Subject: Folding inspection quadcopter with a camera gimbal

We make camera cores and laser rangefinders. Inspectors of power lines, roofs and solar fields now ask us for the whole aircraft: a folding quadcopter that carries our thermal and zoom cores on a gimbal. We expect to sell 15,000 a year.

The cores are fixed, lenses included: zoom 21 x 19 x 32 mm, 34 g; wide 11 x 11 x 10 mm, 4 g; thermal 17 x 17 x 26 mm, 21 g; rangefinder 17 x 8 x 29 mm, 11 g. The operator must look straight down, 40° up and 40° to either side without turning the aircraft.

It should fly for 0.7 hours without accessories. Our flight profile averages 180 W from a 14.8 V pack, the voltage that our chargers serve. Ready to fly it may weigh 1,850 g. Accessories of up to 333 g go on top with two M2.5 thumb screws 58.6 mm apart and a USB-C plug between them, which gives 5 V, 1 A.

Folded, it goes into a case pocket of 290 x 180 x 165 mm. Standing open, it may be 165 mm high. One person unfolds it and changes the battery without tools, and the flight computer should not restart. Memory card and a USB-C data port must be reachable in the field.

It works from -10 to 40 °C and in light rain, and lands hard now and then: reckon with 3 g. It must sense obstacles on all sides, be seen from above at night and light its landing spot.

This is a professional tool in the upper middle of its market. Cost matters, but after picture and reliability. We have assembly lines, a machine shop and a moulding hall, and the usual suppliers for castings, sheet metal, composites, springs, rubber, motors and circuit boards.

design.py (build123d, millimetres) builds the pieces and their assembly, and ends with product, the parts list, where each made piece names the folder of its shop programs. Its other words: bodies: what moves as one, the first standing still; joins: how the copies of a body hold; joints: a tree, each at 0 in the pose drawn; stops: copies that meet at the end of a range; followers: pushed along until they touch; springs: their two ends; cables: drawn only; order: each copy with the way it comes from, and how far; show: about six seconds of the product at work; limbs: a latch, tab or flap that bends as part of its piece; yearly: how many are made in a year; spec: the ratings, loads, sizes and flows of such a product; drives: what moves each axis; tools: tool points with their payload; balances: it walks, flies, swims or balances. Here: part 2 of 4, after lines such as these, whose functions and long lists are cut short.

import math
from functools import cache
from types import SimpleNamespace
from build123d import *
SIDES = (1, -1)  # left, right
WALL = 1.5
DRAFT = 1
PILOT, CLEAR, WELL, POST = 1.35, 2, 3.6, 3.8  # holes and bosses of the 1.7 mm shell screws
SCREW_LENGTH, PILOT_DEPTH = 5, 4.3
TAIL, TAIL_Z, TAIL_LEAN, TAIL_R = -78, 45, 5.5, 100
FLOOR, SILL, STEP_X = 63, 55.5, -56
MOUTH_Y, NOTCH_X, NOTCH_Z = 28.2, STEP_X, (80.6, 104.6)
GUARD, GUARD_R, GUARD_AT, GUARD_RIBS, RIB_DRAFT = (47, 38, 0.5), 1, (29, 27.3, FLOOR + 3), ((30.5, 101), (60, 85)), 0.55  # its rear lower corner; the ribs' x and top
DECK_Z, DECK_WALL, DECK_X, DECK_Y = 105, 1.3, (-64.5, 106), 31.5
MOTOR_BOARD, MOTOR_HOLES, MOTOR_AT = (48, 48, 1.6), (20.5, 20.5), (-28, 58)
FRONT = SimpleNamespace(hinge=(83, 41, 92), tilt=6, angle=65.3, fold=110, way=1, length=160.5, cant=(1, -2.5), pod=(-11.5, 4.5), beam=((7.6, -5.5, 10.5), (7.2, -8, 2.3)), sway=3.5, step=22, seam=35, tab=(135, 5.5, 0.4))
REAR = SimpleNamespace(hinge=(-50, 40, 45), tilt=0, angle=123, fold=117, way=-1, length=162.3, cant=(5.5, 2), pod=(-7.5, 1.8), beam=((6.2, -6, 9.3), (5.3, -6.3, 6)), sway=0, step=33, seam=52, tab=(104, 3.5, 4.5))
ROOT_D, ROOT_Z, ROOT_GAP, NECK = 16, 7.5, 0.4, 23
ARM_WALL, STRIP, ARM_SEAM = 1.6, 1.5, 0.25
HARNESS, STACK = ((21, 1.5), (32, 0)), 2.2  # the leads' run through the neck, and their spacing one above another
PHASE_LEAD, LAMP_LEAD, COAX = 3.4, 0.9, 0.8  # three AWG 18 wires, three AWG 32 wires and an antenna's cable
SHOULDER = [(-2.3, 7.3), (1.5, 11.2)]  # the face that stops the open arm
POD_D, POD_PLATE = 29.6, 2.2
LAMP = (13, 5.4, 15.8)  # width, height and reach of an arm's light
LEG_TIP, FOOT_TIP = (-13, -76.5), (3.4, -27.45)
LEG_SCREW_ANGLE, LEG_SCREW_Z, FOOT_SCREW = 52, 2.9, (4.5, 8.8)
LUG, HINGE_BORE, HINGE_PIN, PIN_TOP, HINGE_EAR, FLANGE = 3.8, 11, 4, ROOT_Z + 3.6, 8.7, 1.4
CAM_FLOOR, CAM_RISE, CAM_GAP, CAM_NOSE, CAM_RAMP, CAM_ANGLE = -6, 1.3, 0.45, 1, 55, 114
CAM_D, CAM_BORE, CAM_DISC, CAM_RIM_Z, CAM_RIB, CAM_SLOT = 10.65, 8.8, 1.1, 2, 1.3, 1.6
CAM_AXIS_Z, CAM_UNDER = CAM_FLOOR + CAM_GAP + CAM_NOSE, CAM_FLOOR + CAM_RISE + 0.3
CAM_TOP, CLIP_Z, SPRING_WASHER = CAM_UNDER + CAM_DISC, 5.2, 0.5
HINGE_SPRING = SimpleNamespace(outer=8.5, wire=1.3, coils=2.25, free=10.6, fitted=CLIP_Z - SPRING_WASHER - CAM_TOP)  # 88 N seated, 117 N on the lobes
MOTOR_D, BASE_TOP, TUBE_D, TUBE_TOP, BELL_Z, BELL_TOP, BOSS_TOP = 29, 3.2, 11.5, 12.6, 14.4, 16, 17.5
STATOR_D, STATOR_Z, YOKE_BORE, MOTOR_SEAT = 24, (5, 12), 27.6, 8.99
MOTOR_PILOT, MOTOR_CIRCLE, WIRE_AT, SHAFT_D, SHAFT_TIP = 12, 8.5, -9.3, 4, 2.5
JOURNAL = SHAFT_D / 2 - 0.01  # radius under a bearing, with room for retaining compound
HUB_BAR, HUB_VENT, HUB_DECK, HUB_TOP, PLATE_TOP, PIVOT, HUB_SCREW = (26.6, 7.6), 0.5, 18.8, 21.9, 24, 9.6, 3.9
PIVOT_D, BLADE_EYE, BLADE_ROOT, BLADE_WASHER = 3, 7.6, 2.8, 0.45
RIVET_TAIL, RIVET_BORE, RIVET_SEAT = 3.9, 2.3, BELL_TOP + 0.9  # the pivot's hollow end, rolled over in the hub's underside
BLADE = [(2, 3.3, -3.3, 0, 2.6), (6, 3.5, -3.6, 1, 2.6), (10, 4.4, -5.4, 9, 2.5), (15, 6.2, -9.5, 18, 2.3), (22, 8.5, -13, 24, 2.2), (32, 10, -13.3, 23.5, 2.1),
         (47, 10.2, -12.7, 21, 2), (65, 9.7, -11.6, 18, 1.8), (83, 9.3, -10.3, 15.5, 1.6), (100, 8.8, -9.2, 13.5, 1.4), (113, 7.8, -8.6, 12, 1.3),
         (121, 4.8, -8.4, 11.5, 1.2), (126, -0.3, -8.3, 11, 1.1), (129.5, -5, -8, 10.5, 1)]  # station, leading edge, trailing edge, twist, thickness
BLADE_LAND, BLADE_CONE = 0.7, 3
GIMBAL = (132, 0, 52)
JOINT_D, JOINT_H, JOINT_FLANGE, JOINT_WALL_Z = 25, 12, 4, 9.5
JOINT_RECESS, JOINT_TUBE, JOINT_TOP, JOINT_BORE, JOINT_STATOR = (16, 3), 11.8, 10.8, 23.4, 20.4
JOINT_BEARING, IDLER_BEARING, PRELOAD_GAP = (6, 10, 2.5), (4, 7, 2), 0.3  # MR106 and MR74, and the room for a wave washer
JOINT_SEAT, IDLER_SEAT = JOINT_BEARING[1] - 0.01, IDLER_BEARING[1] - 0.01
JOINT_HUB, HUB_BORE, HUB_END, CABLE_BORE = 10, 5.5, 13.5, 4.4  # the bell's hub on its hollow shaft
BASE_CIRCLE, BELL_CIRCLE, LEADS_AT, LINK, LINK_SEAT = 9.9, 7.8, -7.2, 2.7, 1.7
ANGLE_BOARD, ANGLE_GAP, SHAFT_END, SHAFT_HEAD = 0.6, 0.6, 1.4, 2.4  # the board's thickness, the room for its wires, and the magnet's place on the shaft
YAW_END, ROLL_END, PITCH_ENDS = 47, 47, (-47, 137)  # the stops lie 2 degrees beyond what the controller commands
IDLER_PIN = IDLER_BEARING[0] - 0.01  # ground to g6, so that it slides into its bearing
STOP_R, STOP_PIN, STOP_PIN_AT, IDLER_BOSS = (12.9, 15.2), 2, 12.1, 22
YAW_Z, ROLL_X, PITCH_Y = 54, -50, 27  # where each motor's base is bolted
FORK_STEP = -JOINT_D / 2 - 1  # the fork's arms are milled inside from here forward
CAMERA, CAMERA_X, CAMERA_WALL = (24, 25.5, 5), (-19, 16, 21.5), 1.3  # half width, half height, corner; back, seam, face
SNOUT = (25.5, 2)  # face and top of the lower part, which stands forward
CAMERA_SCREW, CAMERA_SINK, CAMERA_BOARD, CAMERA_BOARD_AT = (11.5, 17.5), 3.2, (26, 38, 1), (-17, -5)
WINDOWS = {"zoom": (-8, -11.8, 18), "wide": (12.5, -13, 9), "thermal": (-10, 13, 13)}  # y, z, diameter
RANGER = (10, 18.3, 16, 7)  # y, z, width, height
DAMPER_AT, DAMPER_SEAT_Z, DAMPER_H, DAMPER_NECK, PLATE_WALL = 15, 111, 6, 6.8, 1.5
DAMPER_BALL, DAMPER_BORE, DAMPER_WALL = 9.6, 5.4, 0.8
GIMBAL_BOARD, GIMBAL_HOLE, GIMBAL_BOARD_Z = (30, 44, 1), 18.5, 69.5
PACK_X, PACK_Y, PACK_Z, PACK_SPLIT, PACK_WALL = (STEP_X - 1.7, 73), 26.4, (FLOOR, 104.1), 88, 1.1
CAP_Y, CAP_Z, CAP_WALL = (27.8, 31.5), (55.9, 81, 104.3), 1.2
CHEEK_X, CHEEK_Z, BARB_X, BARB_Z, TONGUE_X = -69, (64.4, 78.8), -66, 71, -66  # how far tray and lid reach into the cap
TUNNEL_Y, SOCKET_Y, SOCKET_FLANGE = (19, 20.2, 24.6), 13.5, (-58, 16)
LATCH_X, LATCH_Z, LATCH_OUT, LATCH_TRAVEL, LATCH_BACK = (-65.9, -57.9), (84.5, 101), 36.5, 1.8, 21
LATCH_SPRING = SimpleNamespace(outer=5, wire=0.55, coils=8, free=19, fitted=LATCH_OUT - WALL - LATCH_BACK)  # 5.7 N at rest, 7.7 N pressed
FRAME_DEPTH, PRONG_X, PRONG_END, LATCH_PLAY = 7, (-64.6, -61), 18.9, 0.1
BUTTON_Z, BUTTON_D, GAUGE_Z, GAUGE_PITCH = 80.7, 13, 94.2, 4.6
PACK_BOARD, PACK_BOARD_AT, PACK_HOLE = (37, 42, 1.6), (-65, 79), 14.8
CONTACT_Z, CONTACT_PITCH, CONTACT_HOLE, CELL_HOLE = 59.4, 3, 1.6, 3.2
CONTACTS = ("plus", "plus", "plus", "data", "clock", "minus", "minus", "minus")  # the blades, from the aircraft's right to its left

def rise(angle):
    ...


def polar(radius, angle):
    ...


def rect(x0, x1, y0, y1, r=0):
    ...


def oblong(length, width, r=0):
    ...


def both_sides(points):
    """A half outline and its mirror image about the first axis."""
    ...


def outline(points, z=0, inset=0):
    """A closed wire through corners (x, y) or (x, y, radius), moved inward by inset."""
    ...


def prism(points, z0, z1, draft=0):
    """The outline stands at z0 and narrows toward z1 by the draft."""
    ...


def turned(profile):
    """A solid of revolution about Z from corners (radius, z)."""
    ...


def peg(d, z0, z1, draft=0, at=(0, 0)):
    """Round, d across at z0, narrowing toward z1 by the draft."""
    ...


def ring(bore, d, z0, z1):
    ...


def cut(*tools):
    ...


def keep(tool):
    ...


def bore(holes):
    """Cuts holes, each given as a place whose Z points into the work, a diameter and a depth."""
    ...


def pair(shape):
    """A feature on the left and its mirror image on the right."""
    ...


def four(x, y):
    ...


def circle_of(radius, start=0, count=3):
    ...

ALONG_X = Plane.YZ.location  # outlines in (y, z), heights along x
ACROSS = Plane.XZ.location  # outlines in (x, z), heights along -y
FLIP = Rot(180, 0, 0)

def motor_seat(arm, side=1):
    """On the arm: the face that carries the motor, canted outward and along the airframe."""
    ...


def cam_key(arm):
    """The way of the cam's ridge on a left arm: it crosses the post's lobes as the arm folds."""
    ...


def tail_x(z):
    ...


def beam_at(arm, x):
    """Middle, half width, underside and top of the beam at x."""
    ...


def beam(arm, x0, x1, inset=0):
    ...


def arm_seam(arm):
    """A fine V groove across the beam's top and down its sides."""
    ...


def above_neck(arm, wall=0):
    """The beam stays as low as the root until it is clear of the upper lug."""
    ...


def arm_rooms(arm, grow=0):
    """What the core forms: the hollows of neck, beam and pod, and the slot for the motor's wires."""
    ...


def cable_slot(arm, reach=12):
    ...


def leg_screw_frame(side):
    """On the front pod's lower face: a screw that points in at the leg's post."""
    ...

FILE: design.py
@cache
def left_arm(front):
    arm = FRONT if front else REAR
    w, (low, top), end = arm.way, arm.pod, (arm.length, 0)
    seat = motor_seat(arm)
    with BuildPart() as part:
        add(peg(ROOT_D, -ROOT_Z, ROOT_Z, DRAFT))
        shoulder, root = [(x, -w * y) for x, y in SHOULDER], arm.beam[0][0]
        add(prism([(0, w * root), (0, 0), *shoulder, (5, -w * SHOULDER[1][1], 4), (NECK + 3, -w * (root + 0.15)), (NECK + 3, w * (root + 0.15)), (NECK, w * root)], -ROOT_Z, ROOT_Z, DRAFT))
        add(beam(arm, NECK + 2, arm.length - 9) - above_neck(arm))
        cut(arm_seam(arm))
        add(peg(POD_D, low, top + 3, DRAFT, end))
        cut(seat * peg(MOTOR_D + 1.6, 0, 14, -14))
        # The tab on the side that faces the fuselage when the arm is folded
        x, reach, lift = arm.tab
        middle, half, under, _ = beam_at(arm, x)
        rows = [(half - 1.2, 14, 3), (half + reach, 7.5, 2.4)]
        add(Pos(x, middle, under + lift + 1.5) * ACROSS * Solid.make_loft([outline(oblong(length, height, 0.8), -w * y) for y, length, height in rows], ruled=True))
        for room in arm_rooms(arm):
            cut(room)
        # Hinge bore, with four ribs on which the cam slides
        cut(peg(HINGE_BORE + 0.15, -ROOT_Z - 1, CAM_FLOOR + 0.3), peg(HINGE_BORE + 0.15, CAM_FLOOR + 0.3, ROOT_Z - WALL, 0.6))
        with PolarLocations(0, 4, cam_key(arm) + 45):
            add(prism(rect(CAM_BORE / 2 + 0.15, HINGE_BORE / 2 + 0.5, -CAM_RIB / 2, CAM_RIB / 2), CAM_UNDER, ROOT_Z - WALL + 0.2, -0.55))
        cut(peg(HINGE_PIN + 0.15, 0, ROOT_Z + 1))
        cut(cable_slot(arm))
        # Motor seat: pilot and three M2.5 screws
        cut(seat * peg(MOTOR_PILOT + 0.1, -4, 1), *(seat * peg(2.8, -4, 1, at=at) for at in circle_of(MOTOR_CIRCLE)))
        cut(prism(rect(arm.length + 8, arm.length + 18, -LAMP[0] / 2 - 0.05, LAMP[0] / 2 + 0.05), low + LAMP[1] + 0.05, low - 1, -DRAFT))
        if not front:  # bosses for the foot's screws
            at = (arm.length + FOOT_SCREW[0], FOOT_SCREW[1])
            add([boss - seat * peg(50, -1, 10) for boss in pair(peg(POST, low, top + 2, -DRAFT, at))])
            cut(*pair(peg(PILOT, low - 1, low + PILOT_DEPTH + 1.5, at=at)))
    return part.part


def pod_holes():
    """The front leg's two sunk screws."""
    frames = [Pos(FRONT.length, 0, FRONT.pod[0]) * leg_screw_frame(side) for side in SIDES]
    return [hole for frame in frames for hole in ((frame * Pos(0, 0, 0.7) * FLIP, WELL - 0.2, 0.65), (frame * FLIP, CLEAR, 1.8))]


def other_hand(piece):
    with BuildPart() as part:
        add(piece)
        mirror(about=Plane.XZ, mode=Mode.REPLACE)
    return part.part


def with_leg_screws(piece):
    """The screws' wells end in the drill's point."""
    with BuildPart() as part:
        add(piece)
        bore(pod_holes())
        cut(*(place * turned([(0, depth), (d / 2, depth), (0, depth + d / 2 / rise(59))]) for place, d, depth in pod_holes()[::2]))
    return part.part


def make_front_left_arm():
    return with_leg_screws(left_arm(True))


def make_front_right_arm():
    return with_leg_screws(other_hand(left_arm(True)))


def make_rear_left_arm():
    return left_arm(False)


def make_rear_right_arm():
    return other_hand(left_arm(False))


def strip_frame(arm, side=1):
    """On the arm: the underside of its beam, from the neck outward."""
    (_, _, z0, _), (y, _, z1, _) = beam_at(arm, NECK), beam_at(arm, NECK + 100)
    return Location((NECK, 0, z0), (0, math.degrees(math.atan2(z0 - z1, 100)), side * math.degrees(math.atan2(y, 100))))


def arm_strip(arm):
    """Closes the beam from below; its tongue finds the channel."""
    x0, x1 = 3.4, arm.length - POD_D / 2 - NECK - 0.4
    near, far = beam_at(arm, NECK + x0)[1], beam_at(arm, NECK + x1)[1]
    with BuildPart() as strip:
        add(prism(both_sides([(x0, near), (x1, far)]), 0, -0.5))
        add(prism(both_sides([(x0, near), (x1, far)]), -0.5, -STRIP, 40))
        add(prism(both_sides([(x0 + 2, near - ARM_WALL - 0.15), (x1 - 5, far - ARM_WALL - 0.1)]), 0, 0.6))
    return strip.part


def make_front_arm_strip():
    return arm_strip(FRONT)


def make_rear_arm_strip():
    return arm_strip(REAR)


def leg_skin(front, inset=0):
    """A flare from the pod into a tapered shank; z = 0 is the pod's lower face."""
    (tip_x, tip_z) = LEG_TIP if front else FOOT_TIP
    if front:
        rows = [(-1.4, 0.4, 27, 26), (-3, 1.1, 23.6, 22.6), (-6, 1.5, 20.8, 20), (-10, 1.5, 19, 18.8), (tip_z, tip_x, 10.6, 11.4)]
    else:
        rows = [(-1.4, 4.8, 17.6, 13.2), (-2.4, 5.6, 15, 12.2), (-4, 5.7, 13.8, 11.7), (-6, 5.5, 13, 11.4), (tip_z, tip_x, 8, 9.2)]
    wires = [Pos(x, 0) * outline(oblong(length, width, min(length, width) * 0.46), z, inset * (1 + front * (0.8 * (k == 0) + 0.4 * (k == 1)))) for k, (z, x, length, width) in enumerate(rows)]
    shank = Solid.make_loft(wires[3:], ruled=True)
    shank = shank - peg(40, tip_z + inset, tip_z - 1, at=(tip_x, 0)) if inset else shank.fillet(1.5, shank.edges().group_by(Axis.Z)[0])
    parts = [Solid.make_loft(wires[:4], ruled=bool(inset)), shank]
    return [*parts, Solid.make_loft([wires[0], Pos(0.4 * front, 0, 2) * wires[0]], ruled=True)] if inset else parts


def leg_rake():
    return math.degrees(math.atan2(1.5 - LEG_TIP[0], -10 - LEG_TIP[1]))


def aerial_seat():
    """A flat inside the front leg."""
    top, tip = Vector(8.5, 0, -10), Vector(LEG_TIP[0] + 2.9, 0, LEG_TIP[1])
    down = (tip - top).normalized()
    return Plane(top + down * 30, down, Vector(0, 1, 0).cross(down)).location


def leg_moulding():
    with BuildPart() as leg:
        add(peg(POD_D, 0, -1.4, 20))
        add(leg_skin(True))
        *flare, shank, mouth = leg_skin(True, 1.3)
        posts = pair(Location((*polar(11.2, LEG_SCREW_ANGLE), 0), (0, leg_rake(), 0)) * Rot(0, 0, LEG_SCREW_ANGLE) * prism(rect(-2, 4.1, -2.7, 2.7, 1.1), -38, 5.2, DRAFT))
        for room in (*flare, shank - aerial_seat() * prism(oblong(90, 20), 0, -5), mouth):
            cut(room.cut(*posts))
        add([post & peg(POD_D - 2 * ARM_WALL - 0.2, -0.9, 7, DRAFT) for post in posts])
    return leg.part


def leg_holes():
    return [(leg_screw_frame(side) * FLIP, PILOT, SCREW_LENGTH + 2) for side in SIDES]


def make_front_leg():
    with BuildPart() as leg:
        add(leg_moulding())
        bore(leg_holes())
    return leg.part


def make_rear_foot():
    with BuildPart() as foot:
        add(peg(POD_D, 0, -1.4, 20))
        add(leg_skin(False))
        cut(*leg_skin(False, 1.3))
        add(peg(POD_D - 2 * ARM_WALL - 0.3, 0, 1) - peg(POD_D - 2 * ARM_WALL - 2.5, 0, 1) - prism(rect(-2, 20, -20, 20), 0, 1) - prism(rect(-20, 0, -5, 5), 0, 1))
        with Locations(*((FOOT_SCREW[0], s * FOOT_SCREW[1]) for s in SIDES)):
            Hole(CLEAR / 2)
    return foot.part


def make_arm_light_lens():
    """A hollow curved window in the pod's notch; the lamp's board is bonded to its rim."""
    width, height, reach = LAMP
    with BuildPart() as lens:
        add(ALONG_X * prism(rect(-width / 2, width / 2, 0, height, 0.8), 11, reach + 1, DRAFT))
        keep(peg(2 * reach, -1, height + 1))
        cut(ALONG_X * prism(rect(-width / 2 + 1.3, width / 2 - 1.3, 1.1, height - 1.1, 0.5), 11, reach, DRAFT) & peg(2 * reach - 2.8, -1, height + 1))
    return lens.part


def make_hinge_post():
    """Flange, journal, two-lobed face cam and pin in one. A clip on the pin takes the spring's thrust, so none of it reaches the lugs."""
    under = -ROOT_Z - ROOT_GAP - LUG
    with BuildPart() as post:
        add(prism(flange_outline(), under, under - FLANGE))
        add(peg(HINGE_BORE, under, CAM_FLOOR))
        with BuildPart(mode=Mode.PRIVATE) as lobe:
            add(peg(CAM_D, CAM_FLOOR, CAM_FLOOR + CAM_RISE))
            across, up = polar(CAM_NOSE, CAM_RAMP - 90)
            for side in SIDES:
                # Each ramp lies against the cam's ridge at one end of the fold
                slope = [(side * (across + z / rise(CAM_RAMP)), CAM_AXIS_Z + up + z) for z in (-2, 2)]
                ramp = [*slope, *((-side * 9, z) for _, z in reversed(slope))]
                cut(Rot(0, 0, 90 - side * CAM_ANGLE / 2) * ALONG_X * prism(ramp, -9, 9))
        add([lobe.part, Rot(0, 0, 180) * lobe.part])
        add(turned([(0, CAM_FLOOR), (HINGE_PIN / 2 + 0.06, CAM_FLOOR), (HINGE_PIN / 2 - 0.02, PIN_TOP - 0.4), (HINGE_PIN / 2 - 0.4, PIN_TOP), (0, PIN_TOP)]))
        cut(ring(3.2, HINGE_PIN + 1, CLIP_Z - 0.05, CLIP_Z + 0.6))  # for a DIN 6799 3.2 clip
        cut(peg(7, under - FLANGE, CAM_FLOOR - 2, DRAFT))
        with Locations(*((s * HINGE_EAR, 0, under) for s in SIDES)):
            Hole(CLEAR / 2)
    return post.part


def flange_outline(grow=0):
    return [(HINGE_EAR + 4.3 + grow * 1.8, 0, 2 + grow), (0, 7.7 + grow * 1.2, 6 + grow), (-HINGE_EAR - 4.3 - grow * 1.8, 0, 2 + grow), (0, -7.7 - grow * 1.2, 6 + grow)]


def make_hinge_cam():
    """A slotted cup round the spring that slides on the arm's ribs. Its ridge rides over the post's lobes, greased, and holds the arm with about 1 N m."""
    with BuildPart() as cam:
        add(peg(CAM_D, CAM_UNDER, CAM_RIM_Z))
        cut(peg(CAM_BORE, CAM_TOP, CAM_RIM_Z))
        with PolarLocations(0, 4, 45):
            add(prism(rect(CAM_BORE / 2 - 0.15, CAM_D, -CAM_SLOT / 2, CAM_SLOT / 2), CAM_UNDER, CAM_RIM_Z), mode=Mode.SUBTRACT)
        ridge = ALONG_X * peg(2 * CAM_NOSE, -6, 6, at=(0, CAM_AXIS_Z)) + prism(oblong(12, 2 * CAM_NOSE), CAM_AXIS_Z, CAM_UNDER + 0.5)
        add(ridge & ring(6, CAM_D - 0.2, CAM_FLOOR, CAM_TOP))
        with Locations((0, 0, CAM_TOP)):
            Hole(HINGE_PIN / 2 + 0.15)
    return cam.part


def make_hinge_pad():
    """A soft cap over the post's flange and its two screws."""
    with BuildPart() as pad:
        add(prism(flange_outline(0.9), 0, -3.7, 2))
        cut(prism(flange_outline(0.03), 0, -2.9))
    return pad.part


def make_harness_grommet():
    """Hangs from the roof of an arm's neck and grips its three leads, which are pushed in through the slit."""
    with BuildPart() as grommet:
        with BuildSketch(Plane.YZ):
            with Locations((0, ROOT_Z - ARM_WALL)):
                RectangleRounded(5.8, 10, 0.6, align=(Align.CENTER, Align.MAX))
            for level, d in ((1, LAMP_LEAD), (0, PHASE_LEAD), (-1, COAX)):
                with Locations((0, level * STACK)):
                    Circle(d / 2, mode=Mode.SUBTRACT)
            with Locations((0, STACK)):
                Rectangle(0.5, 8, align=(Align.CENTER, Align.MAX), mode=Mode.SUBTRACT)
        extrude(amount=2.2)
    return grommet.part


def grommet_frame(arm, side):
    (x0, y0), (x1, y1) = ((x, side * arm.way * y) for x, y in HARNESS)
    return Pos(x0, y0) * Rot(0, 0, math.degrees(math.atan2(y1 - y0, x1 - x0))) * Pos(1.8, 0)


def coil(spring):
    with BuildPart() as part:
        with BuildSketch():
            Circle(spring.outer / 2)
            Circle(spring.outer / 2 - spring.wire, mode=Mode.SUBTRACT)
        extrude(amount=spring.fitted)
    return part.part


def make_hinge_spring():
    return coil(HINGE_SPRING)


# ---------------------------------------------------------------- rotor motors and propellers
def lathe_piece(profile):
    """Revolves a half section of corners (radius, z) in the piece being built."""
    with BuildSketch(Plane.XZ) as section:
        Polygon(*profile, align=None)
    revolve(section.sketch, axis=Axis.Z)


MOTOR_BASE = [(4.7, -1), (MOTOR_PILOT / 2 - 0.3, -1), (MOTOR_PILOT / 2, -0.7), (MOTOR_PILOT / 2, 0), (MOTOR_D / 2 - 0.3, 0), (MOTOR_D / 2 - 0.3, 2.2), (13, 2.2), (12, BASE_TOP), (6.5, BASE_TOP), (6.5, STATOR_Z[0]),
              (TUBE_D / 2, STATOR_Z[0]), (TUBE_D / 2, TUBE_TOP - 0.3), (TUBE_D / 2 - 0.3, TUBE_TOP), (4.7, TUBE_TOP), (MOTOR_SEAT / 2, TUBE_TOP - 0.2),
              (MOTOR_SEAT / 2, TUBE_TOP - 4), (3.9, TUBE_TOP - 4), (3.9, 3), (MOTOR_SEAT / 2, 3), (MOTOR_SEAT / 2, -0.8)]  # seats of two 684 bearings
MOTOR_BELL = [(SHAFT_D / 2, TUBE_TOP), (2.8, TUBE_TOP), (3.7, 13.5), (YOKE_BORE / 2 - 0.02, 13.5), (YOKE_BORE / 2 - 0.02, BELL_Z), (MOTOR_D / 2, BELL_Z),
              (MOTOR_D / 2, BELL_TOP - 0.6), (MOTOR_D / 2 - 0.6, BELL_TOP), (6, BELL_TOP), (6, BOSS_TOP - 0.3), (5.7, BOSS_TOP), (SHAFT_D / 2, BOSS_TOP)]
MOTOR_SHAFT = [(0, -2.6), (1.7, -2.6), (JOURNAL, -2.3), (JOURNAL, -1.7), (1.6, -1.7), (1.6, -1), (JOURNAL, -1), (JOURNAL, TUBE_TOP), (SHAFT_D / 2 + 0.015, TUBE_TOP + 0.3),
               (SHAFT_D / 2 + 0.015, BOSS_TOP - 0.2), (SHAFT_TIP / 2, BOSS_TOP - 0.2), (SHAFT_TIP / 2, PLATE_TOP + 0.3), (SHAFT_TIP / 2 - 0.3, PLATE_TOP + 0.6), (0, PLATE_TOP + 0.6)]  # groove for a DIN 6799 3.2 clip
PIVOT_PIN = [(0, PLATE_TOP + 0.9), (1.8, PLATE_TOP + 0.9), (2.2, PLATE_TOP + 0.5), (2.2, PLATE_TOP), (PIVOT_D / 2, PLATE_TOP),
             (PIVOT_D / 2, RIVET_SEAT), (RIVET_TAIL / 2, RIVET_SEAT), (RIVET_TAIL / 2, RIVET_SEAT - 0.3), (PIVOT_D / 2, RIVET_SEAT - 0.4), (RIVET_BORE / 2, RIVET_SEAT - 0.1), (RIVET_BORE / 2, RIVET_SEAT + 0.7), (0, RIVET_SEAT + 1)]


def down_holes(z, d, depth, places):
    return [(Pos(x, y, z) * FLIP, d, depth) for x, y in places]


def motor_base_holes():
    """Three M2.5 threads and the wires' hole."""
    return down_holes(BASE_TOP, 2.5, 3.6, circle_of(MOTOR_CIRCLE)) + down_holes(BASE_TOP, 4, 3.6, [(WIRE_AT, 0)])


def make_motor_base():
    with BuildPart() as base:
        lathe_piece(MOTOR_BASE)
        bore(motor_base_holes())
    return base.part


def motor_bell_holes():
    """Two M2 threads for the propeller and six cooling holes."""
    return down_holes(BOSS_TOP, 2, 5.2, circle_of(HUB_SCREW, 0, 2)) + down_holes(BELL_TOP, 3.5, 3, circle_of(9.5, 30, 6))


def make_motor_bell():
    with BuildPart() as bell:
        lathe_piece(MOTOR_BELL)
        bore(motor_bell_holes())
    return bell.part


def make_motor_shaft():
    with BuildPart() as shaft:
        lathe_piece(MOTOR_SHAFT)
    return shaft.part


def wound_stator(d, bore, z0, z1, coil_rise):
    """Twelve wound teeth on a ring."""
    with BuildPart() as stator:
        add(ring(bore, bore + 2, z0, z1))
        inner, tooth = bore / 2 + 1.3, d * 0.075
        with PolarLocations(0, 12):
            add(prism(rect(bore / 2 + 0.5, d / 2 - 0.5, -tooth / 2, tooth / 2), z0, z1))
            add(prism(both_sides([(inner, inner * 0.22), (d / 2 - 1.2, d * 0.095)]), z0 - coil_rise, z1 + coil_rise))
            add(prism(both_sides([(d / 2 - 1, d * 0.1), (d / 2 - 0.25, d * 0.1), (d / 2, 0)]), z0, z1))
    return stator.part


def magnet_ring(d, bore, gap_d, yoke, magnets):
    """A steel yoke lined with fourteen magnets."""
    with BuildPart() as rotor:
        add(ring(bore, d, *yoke))
        with PolarLocations(0, 14):
            add(prism(rect(gap_d / 2, bore / 2 + 0.05, -gap_d * 0.09, gap_d * 0.09), *magnets))
    return rotor.part


def make_motor_stator():
    return wound_stator(STATOR_D, TUBE_D + 0.04, *STATOR_Z, 1)


def make_motor_magnets():
    return magnet_ring(MOTOR_D, YOKE_BORE, STATOR_D + 0.6, (2.7, BELL_Z), (STATOR_Z[0] - 0.5, STATOR_Z[1] + 0.5))


def motor_bearing_ring(inner):
    with BuildPart() as part:
        lathe_piece([(2, 0), (2.8, 0), (2.8, 4), (2, 4)] if inner else [(2.9, 0.3), (3.8, 0.3), (3.8, 0), (4.5, 0), (4.5, 4), (3.8, 4), (3.8, 3.7), (2.9, 3.7)])
    return part.part


def bearing_ring(bore, d, width, inner):
    """One ring of a shielded ball bearing; the row of balls is drawn as a ridge on the inner one."""
    split, crest = (bore + (d - bore) * 0.3) / 2, (bore + (d - bore) * 0.7) / 2
    race = [(split, width * 0.3), (crest, width * 0.4), (crest, width * 0.6), (split, width * 0.7)]
    rim = [(d / 2 - 0.35, 0.15), (d / 2 - 0.35, 0), (d / 2, 0), (d / 2, width), (d / 2 - 0.35, width), (d / 2 - 0.35, width - 0.15)]
    with BuildPart() as part:
        lathe_piece([(bore / 2, 0), (split, 0), *race, (split, width), (bore / 2, width)] if inner else [(split + 0.05, 0.15), *rim, (split + 0.05, width - 0.15), *((r + 0.05, z) for r, z in reversed(race))])
    return part.part


def make_shaft_clip():
    with BuildPart() as clip:
        with BuildSketch():
            Circle(3.5)
            Circle(1.6, mode=Mode.SUBTRACT)
            Polygon((0, -1.35), (4, -1.5), (4, 1.5), (0, 1.35), align=None, mode=Mode.SUBTRACT)
        extrude(amount=0.6)
    return clip.part


def make_propeller_hub():
    """Its disc keeps rain out of the bell's cooling holes and stands clear of them, so that the air gets out."""
    length, width = HUB_BAR
    with BuildPart() as hub:
        add(peg(24.4, BELL_TOP + HUB_VENT, BELL_TOP + 1.3, 30))
        add(prism(oblong(length, width, width / 2 - 0.05), BELL_TOP, HUB_DECK))
        add([peg(14.6, BELL_TOP + HUB_VENT, z, 3) for z in (BELL_TOP, HUB_DECK - 0.1)])
        add(prism(oblong(2 * (PIVOT - BLADE_EYE / 2 - 0.25), width - 0.6, 1.5), HUB_DECK, HUB_TOP, DRAFT))
        cut(peg(12.1, BELL_TOP, BOSS_TOP))
        with Locations((0, 0, HUB_TOP)):
            Hole(SHAFT_TIP / 2 + 0.05)
            with PolarLocations(HUB_SCREW, 2):
                Hole(2.1 / 2)
            with PolarLocations(PIVOT, 2):
                Hole(PIVOT_D / 2 + 0.03)
        cut(*(peg(RIVET_TAIL + 0.3, BELL_TOP, RIVET_SEAT, 2, at) for at in circle_of(PIVOT, 0, 2)))
    return hub.part


def make_hub_plate():
    length, width = HUB_BAR
    with BuildPart() as plate:
        with BuildSketch(Plane.XY.offset(HUB_TOP)):
            SlotOverall(length, width)
        extrude(amount=PLATE_TOP - HUB_TOP)
        chamfer(plate.edges().group_by(Axis.Z)[-1], 0.4)
        with Locations((0, 0, PLATE_TOP)):
            Hole(SHAFT_TIP / 2 + 0.05)
            with PolarLocations(HUB_SCREW, 2):
                CounterSinkHole(2.1 / 2, 4.5 / 2, counter_sink_angle=90)
            with PolarLocations(PIVOT, 2):
                Hole(PIVOT_D / 2 + 0.03)
    return plate.part


def make_pivot_pin():
    with BuildPart() as pin:
        lathe_piece(PIVOT_PIN)
    return pin.part


def chord_height(x, y, twist):
    return y * rise(twist) + BLADE_CONE * (x / BLADE[-1][0]) ** 3


def blade_section(x, lead, trail, twist, thick):
    """An aerofoil with a small land at both edges; near the eye it fills out to a bar."""
    bar = max(0, 1 - (x - BLADE[0][0]) / 14)
    land = BLADE_LAND + (thick - 0.6 - BLADE_LAND) * bar
    sides = []
    for way, share in ((1, 0.8 - 0.3 * bar), (-1, 0.2 + 0.3 * bar)):
        spots = ((0, 0), (0.1, 0.68), (0.33, 1), (0.66, 0.68), (1, 0))
        sides.append([Vector(x, y := lead + (trail - lead) * f, chord_height(x, y, twist) + way * (land / 2 + (thick - land) * share * full)) for f, full in spots])
    upper, lower = sides
    curves = [Edge.make_spline(side, parameters=[0, 0.1, 0.33, 0.66, 1]) for side in sides]
    return Wire([curves[0], Edge.make_line(upper[-1], lower[-1]), curves[1], Edge.make_line(lower[0], upper[0])])


@cache
def make_blade_ccw():
    with BuildPart() as blade:
        add(Solid.make_loft([blade_section(*row) for row in BLADE]))
        Cylinder(BLADE_EYE / 2, BLADE_ROOT)
        Hole(PIVOT_D / 2 + 0.08)
    return blade.part


def make_blade_cw():
    return other_hand(make_blade_ccw())


# ---------------------------------------------------------------- gimbal, built about the point where its axes meet
YAW_JOINT, ROLL_JOINT, PITCH_JOINT = Location((0, 0, YAW_Z), (180, 0, 0)), Location((ROLL_X, 0, 0), (0, 90, 0)), Location((0, PITCH_Y, 0), (90, 0, 0))
BEND_AT, BEND_R, WEB = (-20, 9), 31.2, (9, 3.6)  # the yaw arm's bend: centre, radius; half width, depth
KEY_WAY = 4.1  # through the camera's case to the pitch motor's screws
LOW_SEAT, HIGH_SEAT, HUB_SEAT = JOINT_RECESS[1] + JOINT_BEARING[2], JOINT_TOP - JOINT_BEARING[2], JOINT_TOP + PRELOAD_GAP
JOINT_JOURNAL = JOINT_BEARING[0] / 2 - 0.01  # with room for retaining compound
JOINT_BASE = [(JOINT_RECESS[0] / 2, 0), (JOINT_D / 2 - 0.3, 0), (JOINT_D / 2, 0.3), (JOINT_D / 2, JOINT_FLANGE), (6.3, JOINT_FLANGE), (6.3, 5), (JOINT_TUBE / 2, 5), (JOINT_TUBE / 2, JOINT_TOP - 0.2), (JOINT_TUBE / 2 - 0.2, JOINT_TOP),
              (JOINT_SEAT / 2, JOINT_TOP), (JOINT_SEAT / 2, HIGH_SEAT), (4.5, HIGH_SEAT), (4.5, LOW_SEAT), (JOINT_SEAT / 2, LOW_SEAT), (JOINT_SEAT / 2, JOINT_RECESS[1]), (JOINT_RECESS[0] / 2, JOINT_RECESS[1])]  # seats of two MR106 bearings
JOINT_BELL = [(HUB_BORE / 2, HUB_SEAT), (6.3, HUB_SEAT), (6.3, JOINT_WALL_Z), (JOINT_BORE / 2, JOINT_WALL_Z), (JOINT_BORE / 2, JOINT_FLANGE + 0.4), (JOINT_D / 2, JOINT_FLANGE + 0.4), (JOINT_D / 2, JOINT_H - 0.3), (JOINT_D / 2 - 0.3, JOINT_H),
              (JOINT_HUB / 2, JOINT_H), (JOINT_HUB / 2, HUB_END - 0.3), (JOINT_HUB / 2 - 0.3, HUB_END), (HUB_BORE / 2, HUB_END)]
# The shaft's head bears on the first inner ring and carries what hangs on the joint; the bell is pressed on up to the shoulder
JOINT_SHAFT = [(CABLE_BORE / 2, SHAFT_END), (JOINT_JOURNAL - 0.2, SHAFT_END), (JOINT_JOURNAL, SHAFT_END + 0.2), (JOINT_JOURNAL, SHAFT_HEAD), (3.55, SHAFT_HEAD), (3.55, JOINT_RECESS[1]), (JOINT_JOURNAL, JOINT_RECESS[1]),
               (JOINT_JOURNAL, HUB_SEAT), (HUB_BORE / 2 + 0.015, HUB_SEAT), (HUB_BORE / 2 + 0.015, HUB_END - 0.2), (HUB_BORE / 2 - 0.185, HUB_END), (CABLE_BORE / 2, HUB_END)]


def gimbal_base_holes():
    """Three M1.6 threads and the hole for the winding's leads."""
    return down_holes(JOINT_FLANGE, 1.6, 4.4, circle_of(BASE_CIRCLE)) + down_holes(JOINT_FLANGE, 1.5, 2, [(LEADS_AT, 0)])


def make_gimbal_motor_base():
    with BuildPart() as base:
        lathe_piece(JOINT_BASE)
        bore(gimbal_base_holes())
    return base.part

def gimbal_bell_holes():
    return down_holes(JOINT_H, 1.6, 3, circle_of(BELL_CIRCLE))


def make_gimbal_motor_bell():
    with BuildPart() as bell:
        lathe_piece(JOINT_BELL)
        bore(gimbal_bell_holes())
    return bell.part


def make_gimbal_motor_shaft():
    with BuildPart() as shaft:
        lathe_piece(JOINT_SHAFT)
    return shaft.part


def make_gimbal_stator():
    return wound_stator(JOINT_STATOR, JOINT_TUBE + 0.04, 5, 8, 0.7)


def make_gimbal_magnets():
    return magnet_ring(JOINT_BORE - 0.05, JOINT_BORE - 1.1, JOINT_STATOR + 0.4, (4.6, JOINT_WALL_Z), (4.8, 8.4))


def make_angle_magnet():
    with BuildPart() as magnet:
        add(ring(JOINT_BEARING[0] + 0.02, 8, SHAFT_END, SHAFT_HEAD))
    return magnet.part


def wire_slot(joint, length):
    """In a link behind a motor's base."""
    return joint * prism(rect(-length, 2, -2.6, 2.6, 1.3), 2, -LINK - 1, -4)


def base_wells(joint):
    """Sink the heads of the three screws that hold a motor's base."""
    return [joint * peg(3.2, -LINK_SEAT, -LINK - 0.5, -4, at) for at in circle_of(BASE_CIRCLE)]


def base_holes(joint):
    return [(joint * Pos(x, y, -LINK_SEAT), 1.8, LINK_SEAT + 1.5) for x, y in circle_of(BASE_CIRCLE)]


def bell_holes(joint, thickness):
    """The pilot for a motor's hub and three screws into its bell."""
    face = joint * Pos(0, 0, JOINT_H + thickness) * FLIP
    return [(face * Pos(*at), d, thickness + 0.5) for d, at in ((JOINT_HUB + 0.1, (0, 0)), *((1.8, at) for at in circle_of(BELL_CIRCLE)))]


PLATE_Z, YAW_TOP = DAMPER_SEAT_Z + DAMPER_H - GIMBAL[2], YAW_Z - JOINT_H


def yaw_finger(grow=0):
    """Hangs behind the yaw motor, between the two lugs of the yaw arm."""
    return prism(rect(-STOP_R[1] - grow, -STOP_R[0] + grow, -2 - grow, 2 + grow), YAW_TOP + 0.4, PLATE_Z + 0.5, -DRAFT)


def plate_casting():
    """Hangs the yaw motor from the four dampers."""
    with BuildPart() as plate:
        reach = DAMPER_AT + 4.8
        add(prism([(reach, reach, 4.6), (0, GIMBAL_HOLE + 3), (-reach, reach, 4.6), (-reach, -reach, 4.6), (0, -GIMBAL_HOLE - 3), (reach, -reach, 4.6)], PLATE_Z, PLATE_Z + PLATE_WALL, 4))
        add([peg(26.6, YAW_Z, PLATE_Z, -3), yaw_finger()])
        cut(peg(23.6, YAW_Z + LINK_SEAT, PLATE_Z + 3, -3.2), peg(11, YAW_Z - 0.1, YAW_Z + 3, -7))
        add(pair(peg(4, GIMBAL_BOARD_Z, PLATE_Z + 0.5, -4, (0, GIMBAL_HOLE))))
    return plate.part


def plate_holes():
    groups = ((four(DAMPER_AT, DAMPER_AT), PLATE_Z + PLATE_WALL, DAMPER_NECK, 2), ([(0, s * GIMBAL_HOLE) for s in SIDES], GIMBAL_BOARD_Z, 1.6, 5), (circle_of(BASE_CIRCLE), YAW_Z + LINK_SEAT, 1.8, 2.2))
    return [hole for places, z, d, depth in groups for hole in down_holes(z, d, depth, places)]


def make_gimbal_plate():
    with BuildPart() as plate:
        add(plate_casting())
        bore(plate_holes())
    return plate.part


def make_damper():
    """A thin hollow ball, Shore 30 A. Four of 2.1 N/mm carry the gimbal at 30 Hz, well under the rotors' 77 Hz in hover."""
    ball, neck, inner, lip, top = DAMPER_BALL / 2, DAMPER_NECK / 2, DAMPER_BORE / 2, DAMPER_NECK / 2 + 0.5, DAMPER_H + PLATE_WALL
    with BuildPart() as damper:
        with BuildSketch(Plane.XZ):
            with BuildLine():
                Polyline((lip, 0), (neck, 0), (neck, -PLATE_WALL), (lip, -PLATE_WALL), (lip, -PLATE_WALL - 0.5), (neck, -PLATE_WALL - 1.2), (inner, -PLATE_WALL - 1.2), (inner, 0))
                ThreePointArc((inner, 0), (ball - DAMPER_WALL, DAMPER_H / 2), (inner, DAMPER_H))
                Polyline((inner, DAMPER_H), (inner, top + 1.2), (neck, top + 1.2), (lip, top + 0.5), (lip, top), (neck, top), (neck, DAMPER_H), (lip, DAMPER_H))
                ThreePointArc((lip, DAMPER_H), (ball, DAMPER_H / 2), (lip, 0))
            make_face()
        revolve(axis=Axis.Z)
    return damper.part


def yaw_web(section, reach):
    """A section (across, outward) carried from the top disc round the bend."""
    x, z = BEND_AT
    face = Face(ALONG_X * outline([(y, z + BEND_R + v) for y, v in section], x))
    return [Solid.extrude(face, (reach, 0, 0)), Solid.revolve(face, 92, Axis((x, 0, z), (0, -1, 0)))]


def yaw_casting():
    top, (half, depth) = YAW_TOP, WEB
    with BuildPart() as arm:
        add(yaw_web([(half, -depth / 2), (half - 1, depth / 2), (1 - half, depth / 2), (-half, -depth / 2)], 12))
        add(peg(27, top - depth, top, 3))
        # A lug on each side meets the plate's finger
        lug = prism(rect(-STOP_R[1], -STOP_R[0] + 0.1, 2, 4.8), top, top + 2.6, DRAFT) + prism(rect(-STOP_R[1], -11, 2, 4.8), top, top - depth, -DRAFT)
        add(pair(Rot(0, 0, -YAW_END) * lug))
        cut(peg(20, top - LINK_SEAT, top - depth - 1, -7))
        cut(*yaw_web([(half - 2, -depth / 2 - 1), (half - 3.4, 0.1), (3.4 - half, 0.1), (2 - half, -depth / 2 - 1)], 14))
        cut(ROLL_JOINT * peg(JOINT_D + 1, 0, 8, -4), ROLL_JOINT * peg(JOINT_D - 0.5, -LINK, -8, -4))
        add(ROLL_JOINT * peg(JOINT_D, 0, -LINK))
        cut(wire_slot(ROLL_JOINT, 17), *base_wells(ROLL_JOINT))
    return arm.part


def yaw_holes():
    return bell_holes(YAW_JOINT, LINK_SEAT) + base_holes(ROLL_JOINT)


def make_yaw_arm():
    with BuildPart() as arm:
        add(yaw_casting())
        bore(yaw_holes())
    return arm.part


@cache
def fork_casting():
    back, outer = ROLL_X + JOINT_H, PITCH_Y + LINK
    front, tip = back + LINK, JOINT_D / 2
    with BuildPart() as fork:
        add(prism(both_sides([(back, outer - 0.8, 10), (-tip - 1, outer), (0, outer)]), -9, 9))
        keep(ACROSS * prism([(back - 1, -5.5), (1, -7.2), (1, 7.2), (back - 1, 5.5)], -40, 40))
        add(ALONG_X * peg(JOINT_D, front, back, 3))
        add(ALONG_X * prism(rect(-2.2, 2.2, tip - 2, tip), front, back, 1.5))  # a flat for the gate
        add(pair(ACROSS * peg(JOINT_D, -outer, -20)))
        # Two fingers reach back past the roll motor; each meets an edge of the yaw arm
        near = (WEB[0] + 0.04) / math.cos(math.radians(ROLL_END))
        add(pair(ALONG_X * prism([(near, -2.4), (near + 3.2, -2.4), (near + 3.2, 3.2 / rise(ROLL_END)), (near, 0)], ROLL_X - 1, back + 0.5, -DRAFT)))
        cut(fork_core(), fork_groove(), wire_slot(PITCH_JOINT, 19), *base_wells(PITCH_JOINT))
        cut(*(ROLL_JOINT * peg(3.2, JOINT_H + LINK_SEAT, JOINT_H + LINK + 0.5, -4, at) for at in circle_of(BELL_CIRCLE)))
    return fork.part


def fork_holes():
    """The roll motor's pilot and screws, the pitch motor's screws, and the seats of the idler pin and the stop pin."""
    pins = [(Location((x, -PITCH_Y - LINK, 0), (-90, 0, 0)), d - 0.02, LINK + 3) for x, d in ((0, IDLER_PIN), (-STOP_PIN_AT, STOP_PIN))]
    return [*bell_holes(ROLL_JOINT, LINK), *base_holes(PITCH_JOINT), *pins]


def fork_core():
    """The room between the fork's arms as cast, with stock on both inner faces."""
    front = ROLL_X + JOINT_H + LINK
    return prism([(front, -25.4, 7), (30, -27.2), (30, 27.2), (front, 25.4, 7)], -30, 30)


def fork_groove():
    """Sinks the cables in the fork's back and left arm, out of the camera's way."""
    floor = ROLL_X + JOINT_H + LINK_SEAT
    return prism([(floor, 0), (30, 0), (30, 27.3), (floor, 26.6, 8)], -9, 9) & ALONG_X * prism(rect(-9, 40, -2.5, 2.5), floor, 30, -0.6)


def make_fork():
    with BuildPart() as fork:
        add(fork_casting())
        cut(prism(rect(FORK_STEP, 20, -PITCH_Y, PITCH_Y), -20, 20))
        bore(fork_holes())
    return fork.part


def make_pitch_cap():
    with BuildPart() as cap:
        add(peg(JOINT_D, 0, 3.8, 3))
        fillet(cap.edges().group_by(Axis.Z)[-1], 1)
        cut(peg(JOINT_D - 1.9, 0, 2.7, 3) + prism(rect(-14, 0, -2, 2), 0, 2.4))
    return cap.part


def camera_outline():
    y, z, r = CAMERA
    return oblong(2 * y, 2 * z, r)


def camera_room(grow=0):
    back, seam, _ = CAMERA_X
    rows = [(seam + 2, CAMERA_WALL - 0.05), (back + 5, CAMERA_WALL + 0.8), (back + CAMERA_WALL + 0.1 - grow, CAMERA_WALL + 3.9)]
    return ALONG_X * Solid.make_loft([outline(camera_outline(), x, inset - grow) for x, inset in rows], ruled=True)


def pitch_shoulder():
    """A raised part of the idler's boss, whose two ends meet the stop pin in the fork."""
    first, last = (Vector(*polar(1, 180 + angle)) for angle in PITCH_ENDS)
    ends = [way * reach + Vector(0, 0, turn).cross(way) * (STOP_PIN / 2 - 0.25) for way, turn in ((first, -1), (last, 1)) for reach in (3, 20)]
    corners = [ends[1], ends[0], ends[2], ends[3], Vector(30, 0), Vector(12, 30)]
    return ACROSS * (peg(2 * STOP_PIN_AT + 2.4, 20, PITCH_Y - 0.5, 3) & prism([tuple(corner)[:2] for corner in corners], 20, PITCH_Y - 0.5, 3))


@cache
def camera_casting():
    back, seam, _ = CAMERA_X
    seat = PITCH_Y - JOINT_H
    with BuildPart() as case:
        add(ALONG_X * Solid.make_loft([outline(camera_outline(), x, inset) for x, inset in ((seam, 0), (back + 4, 0.55), (back, 4))], ruled=True))
        add([ACROSS * peg(IDLER_BOSS, 20, PITCH_Y - 0.5, 3), pitch_shoulder()])
        cut(camera_room())
        add([ALONG_X * prism(rect(y - 0.8, y + 0.8, -16, 16, 0.5), back + 0.3, back - 2.2, 4) for y in range(-16, 17, 4)])  # cooling fins
        # The web that the pitch motor drives, and a pad for the board
        cup = ACROSS * prism([(back, -14.8), (14.3, -13.9, 13), (14.3, 13.9, 13), (back, 14.8)], -30, 0)
        add(cup & camera_room(0.5) & ALONG_X * prism(rect(seat - LINK_SEAT - 1.4, 30, -20, 20), back, seam, 1.2))
        add(ALONG_X * prism(rect(-15, 5, -16, 16, 2), back + 1, CAMERA_BOARD_AT[0], 5))
        cut(PITCH_JOINT * peg(JOINT_D + 0.6, JOINT_H, -2, -1.5))
    return case.part


def camera_holes():
    """Place, diameter and depth of what is drilled into the camera's case from its right side and for the face's screws."""
    right = Location((0, -PITCH_Y + 0.5, 0), (-90, 0, 0))
    web = 2 * PITCH_Y - 0.5 - JOINT_H
    holes = [(right, IDLER_SEAT, IDLER_BEARING[2]), (right, 5.6, 6), (right * Pos(0, 0, web - 4), JOINT_HUB + 0.1, 5)]
    for x, y in circle_of(BELL_CIRCLE):
        holes += [(right * Pos(x, y), KEY_WAY, web - LINK_SEAT), (right * Pos(x, y, web - LINK_SEAT), 1.8, LINK)]
    return holes + [(Location((CAMERA_SCREW[0], s * CAMERA[0], z * CAMERA_SCREW[1]), (s * 90, 0, 0)), 1.8, 2.5) for s, z in four(1, 1)]


def make_camera_case():
    with BuildPart() as case:
        add(camera_casting())
        bore(camera_holes())
        cut(*(place * turned([(0, 0), (CAMERA_SINK / 2, 0), (0, CAMERA_SINK / 2)]) for place, _, _ in camera_holes()[-4:]))
    return case.part


def snout_outline():
    y, z, r = CAMERA
    return rect(-y, y, -z, SNOUT[1], r)


def face_step(points, *rows):
    """An outline lofted along the camera's axis through rows of x and inset."""
    return ALONG_X * Solid.make_loft([outline(points, x, inset) for x, inset in rows], ruled=True)


def face_x(z):
    return SNOUT[0] if z < SNOUT[1] else CAMERA_X[2]


@cache
def face_casting():
    _, seam, front = CAMERA_X
    y, lower, wall = CAMERA[0], snout_outline(), CAMERA_WALL
    with BuildPart() as face:
        add(face_step(camera_outline(), (seam, 0), (front - 2, 0.25), (front, 2)))
        add(face_step(lower, (seam + 1, 0.5), (SNOUT[0] - 2, 0.9), (SNOUT[0], 2.6)))
        cut(face_step(camera_outline(), (seam - 0.1, wall), (front - 2.6, wall + 0.3), (front - 1.6, wall + 1.3)))
        cut(face_step(lower, (seam - 0.1, wall + 0.4), (SNOUT[0] - 2.6, wall + 1), (SNOUT[0] - 1.6, wall + 1.8)))
        for s, h in four(1, CAMERA_SCREW[1]):  # lugs that enter the case
            add(ALONG_X * prism(rect(*sorted((s * (y - 4.7), s * (y - wall - 0.2))), h - 2.3, h + 2.3), seam, CAMERA_SCREW[0] - 2.3, 0.8))
            add(face_step(rect(*sorted((s * (y - 4.7), s * (y - 1.2))), h - 2.3, h + 2.3), (seam, 0), (face_x(h) - 1.5, -0.12)))
        cut(*(ALONG_X * peg(d + 0.1, face_x(wz) - 2, face_x(wz) + 1, -6, (wy, wz)) for wy, wz, d in WINDOWS.values()))
        wy, wz, width, height = RANGER
        cut(ALONG_X * prism(rect(wy - width / 2 - 0.05, wy + width / 2 + 0.05, wz - height / 2 - 0.05, wz + height / 2 + 0.05, 1), front - 2, front + 1, -3))
    return face.part


def face_holes():
    return [(place * Pos(0, 0, CAMERA_WALL), 1.6, 4) for place, _, _ in camera_holes()[-4:]]


def make_camera_face():
    with BuildPart() as face:
        add(face_casting())
        bore(face_holes())
    return face.part


def sensor(window, width, height, length):
    """A camera core behind its window in the face."""
    y, z, d = WINDOWS[window]
    back = face_x(z) - 1.6
    with BuildPart() as core:
        add(ALONG_X * prism(rect(y - width / 2, y + width / 2, z - height / 2, z + height / 2, 1.5), back - length, back - 2))
        add(ALONG_X * turned([(0, back - 2), (d / 2 + 0.6, back - 2), (d / 2 + 0.6, back), (d / 2, back), (d / 2, back + 1.3), (d / 2 - 1, back + 1.3), (d / 2 - 1.6, back + 0.5), (0, back + 0.9)]).moved(Pos(y, z)))
    return core.part


def make_rangefinder():
    y, z, width, height = RANGER
    back = CAMERA_X[2] - 1.6
    with BuildPart() as ranger:
        add(ALONG_X * prism(rect(y - width / 2 - 0.6, y + width / 2 + 0.6, z - height / 2 - 0.3, z + height / 2 + 0.6, 1), back - 28, back))
        add(ALONG_X * prism(rect(y - width / 2, y + width / 2, z - height / 2, z + height / 2, 1), back, back + 1.3))
    return ranger.part


# ---------------------------------------------------------------- battery
def pack_half(z, inset=0):
    """From the split to the floor or the top at z; open toward the cap."""
    rim = [(CHEEK_X - 3, -PACK_Y), (PACK_X[1], -PACK_Y, 3), (PACK_X[1], PACK_Y, 3), (CHEEK_X - 3, PACK_Y)]
    way = math.copysign(1, z - PACK_SPLIT)
    lean = abs(z - PACK_SPLIT) * rise(0.6)
    rows = [(PACK_SPLIT - way * bool(inset), inset), (z - way * (1 + inset * 0.6), inset + lean), (z - way * inset, inset + lean + 1 - inset * 0.4)]
    return Solid.make_loft([outline(rim, *row) for row in rows], ruled=True)


def pack_shell(z, end):
    add(pack_half(z))
    cut(pack_half(z, PACK_WALL))
    cut(prism(rect(end - 20, end, -40, 40), PACK_SPLIT, z + (z - PACK_SPLIT) * 0.1, -0.6))


PACK_TONGUES = range(-36, 45, 26)


def above_cheeks():
    return prism(rect(CHEEK_X - 9, PACK_X[0], -40, 40), CHEEK_Z[1], PACK_SPLIT + 1)


def under_cheeks():
    """Room for the cap's tunnels and for the battery board."""
    floor = TUNNEL_Y[0] - 0.1
    return prism(both_sides([(CHEEK_X - 9, 40), (STEP_X + 0.1, 40), (STEP_X + 0.1, floor), (PACK_BOARD_AT[0] + 0.2, floor)]), 50, CHEEK_Z[0])


def make_battery_tray():
    """Its cheeks snap into the cap and are bonded there. Floor, skirts and wings shut the cap's mouth, and the skirts hold the socket in."""
    with BuildPart() as tray:
        pack_shell(PACK_Z[0], CHEEK_X)
        cut(above_cheeks(), under_cheeks())
        barb = [(CHEEK_X + 0.4, PACK_Y - 0.6), (CHEEK_X + 0.4, PACK_Y - 0.2), (BARB_X - 0.6, PACK_Y + 0.7), (BARB_X, PACK_Y + 0.7), (BARB_X, PACK_Y - 0.6)]
        add(pair(prism(barb, CHEEK_Z[1], BARB_Z, RIB_DRAFT)))
        add(pair(prism(rect(SOCKET_FLANGE[0] + 0.05, STEP_X - 0.3, SOCKET_Y + 0.1, TUNNEL_Y[0] - 0.1), PACK_Z[0], CAP_Z[0] + CAP_WALL + 0.2, RIB_DRAFT)))
        add(pair(prism(rect(PACK_X[0], STEP_X - 0.3, PACK_Y - 0.5, CAP_Y[1] - CAP_WALL - 0.15), PACK_SPLIT, CAP_Z[1] + CAP_WALL + 0.4, RIB_DRAFT)))
        for x in PACK_TONGUES:
            add(pair(prism(rect(x - 3.9, x + 3.9, PACK_Y - PACK_WALL + 0.02, PACK_Y - 0.12), PACK_SPLIT, PACK_SPLIT + 2.4)))
    return tray.part


LID_TONGUE_Z = PACK_Z[1] - PACK_WALL


def make_battery_lid():
    """Its tongue is bonded under the cap's roof."""
    top, wide = PACK_Z[1], CAP_Y[1] - CAP_WALL - 0.6
    with BuildPart() as lid:
        pack_shell(top, PACK_X[0])
        cut(prism(rect(CHEEK_X, STEP_X, -40, 40), LID_TONGUE_Z, top + 1))
        add(prism(both_sides([(TONGUE_X, wide), (PACK_X[0] - 0.1, wide), (PACK_X[0] - 0.1, PACK_Y - 0.6), (STEP_X + PACK_WALL, PACK_Y - 0.6)]), LID_TONGUE_Z - PACK_WALL, LID_TONGUE_Z))
        for x in PACK_TONGUES:
            cut(*pair(prism(rect(x - 4, x + 4, PACK_Y - 3, PACK_Y + 1), PACK_SPLIT - 0.1, PACK_SPLIT + 2.8)))
        for y in (19.5, 23):
            add(pair(prism(rect(-52, 68, y - 0.5, y + 0.5), top - 0.2, DECK_Z - 0.5)))
        for x in (-22, 32):
            add(prism(rect(x - 20, x + 20, -14, 14, 4), top - 0.2, top + 0.2) - prism(rect(x - 19, x + 19, -13, 13, 3), top - 1, top + 1))
    return lid.part


def cap_skin(inset=0):
    (narrow, wide), (low, step, top) = CAP_Y, CAP_Z
    half = [(narrow, low, 2.5), (narrow, step, 1), (wide, step, 1.6), (wide, top, 1.6)]
    points = [*half, *((-y, z, r) for y, z, r in reversed(half))]
    sides = Solid.make_loft([outline(points, STEP_X - 0.1 + bool(inset), inset), outline(points, TAIL - 1, inset + 0.2)], ruled=True)
    return ALONG_X * sides & peg(2 * (TAIL_R - inset), TAIL_Z, 120, TAIL_LEAN, (TAIL + TAIL_R, 0))


def gauge_places():
    return [(k - 1.5) * GAUGE_PITCH for k in range(4)]


def latch_window():
    """Closed all round: the bar in front of it takes the pull of the hook."""
    return ACROSS * prism(rect(LATCH_X[0] - 0.1, LATCH_X[1] + 0.1, LATCH_Z[0] - 0.1, LATCH_Z[1] + 0.1, 1.2), CAP_WALL + 0.4 - CAP_Y[1], -60, -0.6)


def barb_window():
    return ACROSS * prism(rect(CHEEK_X + 0.2, BARB_X + 0.05, BARB_Z - 0.2, CHEEK_Z[1] + 0.2), 0.4 - PACK_Y, -60, -0.6)


def ramp_slot():
    """In the cap's floor, where a ramp of the bay comes in."""
    return ALONG_X * prism(rect(*TUNNEL_Y[1:], CAP_Z[0] - 2, FLOOR - 2), STEP_X, TAIL, RIB_DRAFT) & Pos(0, 0, -2) * cap_skin(CAP_WALL + 0.2)


def make_battery_cap():
    board = PACK_BOARD_AT[0] - PACK_BOARD[2]

    def rib(points, top):
        return pair(ALONG_X * prism(points, top, TAIL, -RIB_DRAFT) & cap_skin(0.3))

    with BuildPart() as cap:
        add(cap_skin())
        cut(cap_skin(CAP_WALL))
        add(ALONG_X * peg(18, tail_x(BUTTON_Z) + 2.2, TAIL, -DRAFT, (0, BUTTON_Z)) & cap_skin(0.6))
        add(ALONG_X * prism(rect(-9.5, 9.5, GAUGE_Z - 3.2, GAUGE_Z + 3.2, 1), tail_x(GAUGE_Z) + 2.1, TAIL, -DRAFT) & cap_skin(0.6))
        add(rib(rect(PACK_Y - 0.04, CAP_Y[0], CHEEK_Z[0] - 1, BARB_Z - 0.6), STEP_X - 0.1))  # bonded to the tray's cheek
        inner, outer, _ = TUNNEL_Y
        add(rib([(inner + 0.1, CAP_Z[0]), (outer, CAP_Z[0]), (outer, FLOOR + 0.05), (CAP_Y[0], FLOOR + 0.05), (CAP_Y[0], FLOOR + 1.05), (inner + 0.1, FLOOR + 1.05)], STEP_X - 0.1))  # a tunnel over each ramp
        add(rib(rect(SOCKET_Y - 0.3, SOCKET_Y + 0.8, CAP_Z[0], FLOOR - 0.5), board))  # takes the socket's thrust
        for z in (LATCH_Z[0] + 3, LATCH_Z[1] - 3):
            add(rib(rect(LATCH_BACK + 1, CAP_Y[1], z - 0.5, z + 0.5), LATCH_X[0] + 0.05 - LATCH_PLAY))  # guides a button's back
        cut(ALONG_X * peg(BUTTON_D + 0.2, TAIL - 1, TAIL + 8, at=(0, BUTTON_Z)))
        cut(*(ALONG_X * prism(rect(y - 0.8, y + 0.8, GAUGE_Z - 1.75, GAUGE_Z + 1.75, 0.7), TAIL, TAIL + 9) for y in gauge_places()))
        cut(*pair(latch_window()), *pair(barb_window()), *pair(ramp_slot()))
        add(pair(ALONG_X * peg(POST, board, TAIL, -DRAFT, (PACK_HOLE, PACK_BOARD_AT[1])) & cap_skin(0.6)))
        cut(*pair(ALONG_X * peg(PILOT + 0.05, board, board - PILOT_DEPTH - 1, 0.6, (PACK_HOLE, PACK_BOARD_AT[1]))))
    return cap.part


def make_latch_button():
    """A ridged button with a hook that reaches forward to the catch in the bay; Z is outward, y = 0 its middle."""
    (back, front), half = LATCH_X, (LATCH_Z[1] - LATCH_Z[0]) / 2
    inner, wall = LATCH_BACK + LATCH_TRAVEL, CAP_Y[1] - CAP_WALL - 0.15
    with BuildPart() as button:
        add(prism(rect(back + 0.05, front, -half, half, 1.2), wall - 0.5, LATCH_OUT - 0.3, 0.6))
        add(prism(rect(back + 0.05, front, -half, half, 1.2), wall - 0.5, inner, 0.6))
        add(prism(rect(back + 1.5, front - 1.5, -half - 0.8, half + 0.8), wall - 1.3, wall))
        add(pair(prism(rect(*PRONG_X, half - 1.3, half - 0.1), inner, PRONG_END, RIB_DRAFT)))  # the frame guides these two prongs
        add([prism(rect(x - 0.5, x + 0.5, 1.5 - half, half - 1.5), LATCH_OUT - 0.4, LATCH_OUT + 0.1, 20) for x in (back + 1.4 + 1.3 * k for k in range(5))])
        catch = NOTCH_X + 2.2
        add(ACROSS * prism([(front - 0.5, wall - 1.6), (catch + 4.5, wall - 1.6), (catch + 4.5, wall - 0.2), (catch + 1, wall + 1.65), (catch, wall + 1.65), (catch, wall), (front - 0.5, wall)], -4, 4))
        cut(prism(rect(back + 1.3, front - 1.25, 1.3 - half, half - 1.3, 0.6), inner, LATCH_OUT - WALL, 0.6))
        add(peg(LATCH_SPRING.outer - 1.3, LATCH_OUT - 1, LATCH_OUT - WALL - 2, 5, ((back + front) / 2, 0)))
    return button.part


def prong_notches():
    half, roof = (LATCH_Z[1] - LATCH_Z[0]) / 2, PRONG_X[1] + LATCH_PLAY - PACK_BOARD_AT[0]
    return [prism(rect(*sorted((a * (PRONG_END - LATCH_TRAVEL - 0.3), a * 30)), *sorted((b * (half - 1.3 - LATCH_PLAY), b * 15))), roof, -1, -RIB_DRAFT) for a, b in four(1, 1)]


def make_latch_frame():
    """Stands on the battery board between the buttons: it seats both springs, and guides and stops the buttons."""
    height = LATCH_Z[1] - LATCH_Z[0]
    with BuildPart() as frame:
        add(prism(oblong(2 * LATCH_BACK, height, 1), 0, FRAME_DEPTH, RIB_DRAFT))
        for reach, wall in ((LATCH_BACK, WALL), (PRONG_END - LATCH_TRAVEL, 0)):
            cut(prism(oblong(2 * (reach - WALL), height - 2 * (WALL + wall), 0.8), 0, FRAME_DEPTH, -RIB_DRAFT))
        cut(*prong_notches())
    return frame.part


def make_power_button():
    with BuildPart() as button:
        lathe_piece([(0, 0), (BUTTON_D / 2 - 0.4, 0.1), (BUTTON_D / 2, 0.5), (BUTTON_D / 2, 2.2), (8.4, 2.2), (8.4, 3), (5.5, 3), (5.3, 0.9), (1.9, 0.9), (1.5, 6.2), (0, 6.2)])
    return button.part


def make_light_guide():
    with BuildPart() as guide:
        with BuildSketch(Plane.XY.offset(2)):
            RectangleRounded(18, 5.5, 1)
        extrude(amount=1.3)
        with BuildSketch(Plane.XY.offset(0.2)):
            with Locations(*((y, 0) for y in gauge_places())):
                SlotOverall(3.4, 1.5, rotation=90)
        extrude(amount=1.8)
    return guide.part


# ---------------------------------------------------------------- circuit boards, bare
def board(size, holes=(), hole=CLEAR, corner=2, plated=()):
    """plated are the large holes for connectors and wires, each with its diameter."""
    with BuildPart() as part:
        with BuildSketch():
            RectangleRounded(size[0], size[1], corner)
            for at, d in (*((at, hole) for at in holes), *plated):
                with Locations(at):
                    Circle(d / 2, mode=Mode.SUBTRACT)
        extrude(amount=size[2])
    return part.part


def contact_row():
    return [(k - (len(CONTACTS) - 1) / 2) * CONTACT_PITCH for k in range(len(CONTACTS))]


def contact_roles(place, pins):
    """What the blade at each of a board's pins carries, so that plug and socket agree however their boards lie."""
    return [CONTACTS[round(((place * Pos(*pin)).position.Y - contact_row()[0]) / CONTACT_PITCH)] for pin in pins]


def plug_pins():
    return [(2.5 - MOTOR_BOARD[0] / 2, y) for y in contact_row()]


def socket_pins():
    return [(x, 2.5 - PACK_BOARD[1] / 2) for x in contact_row()]
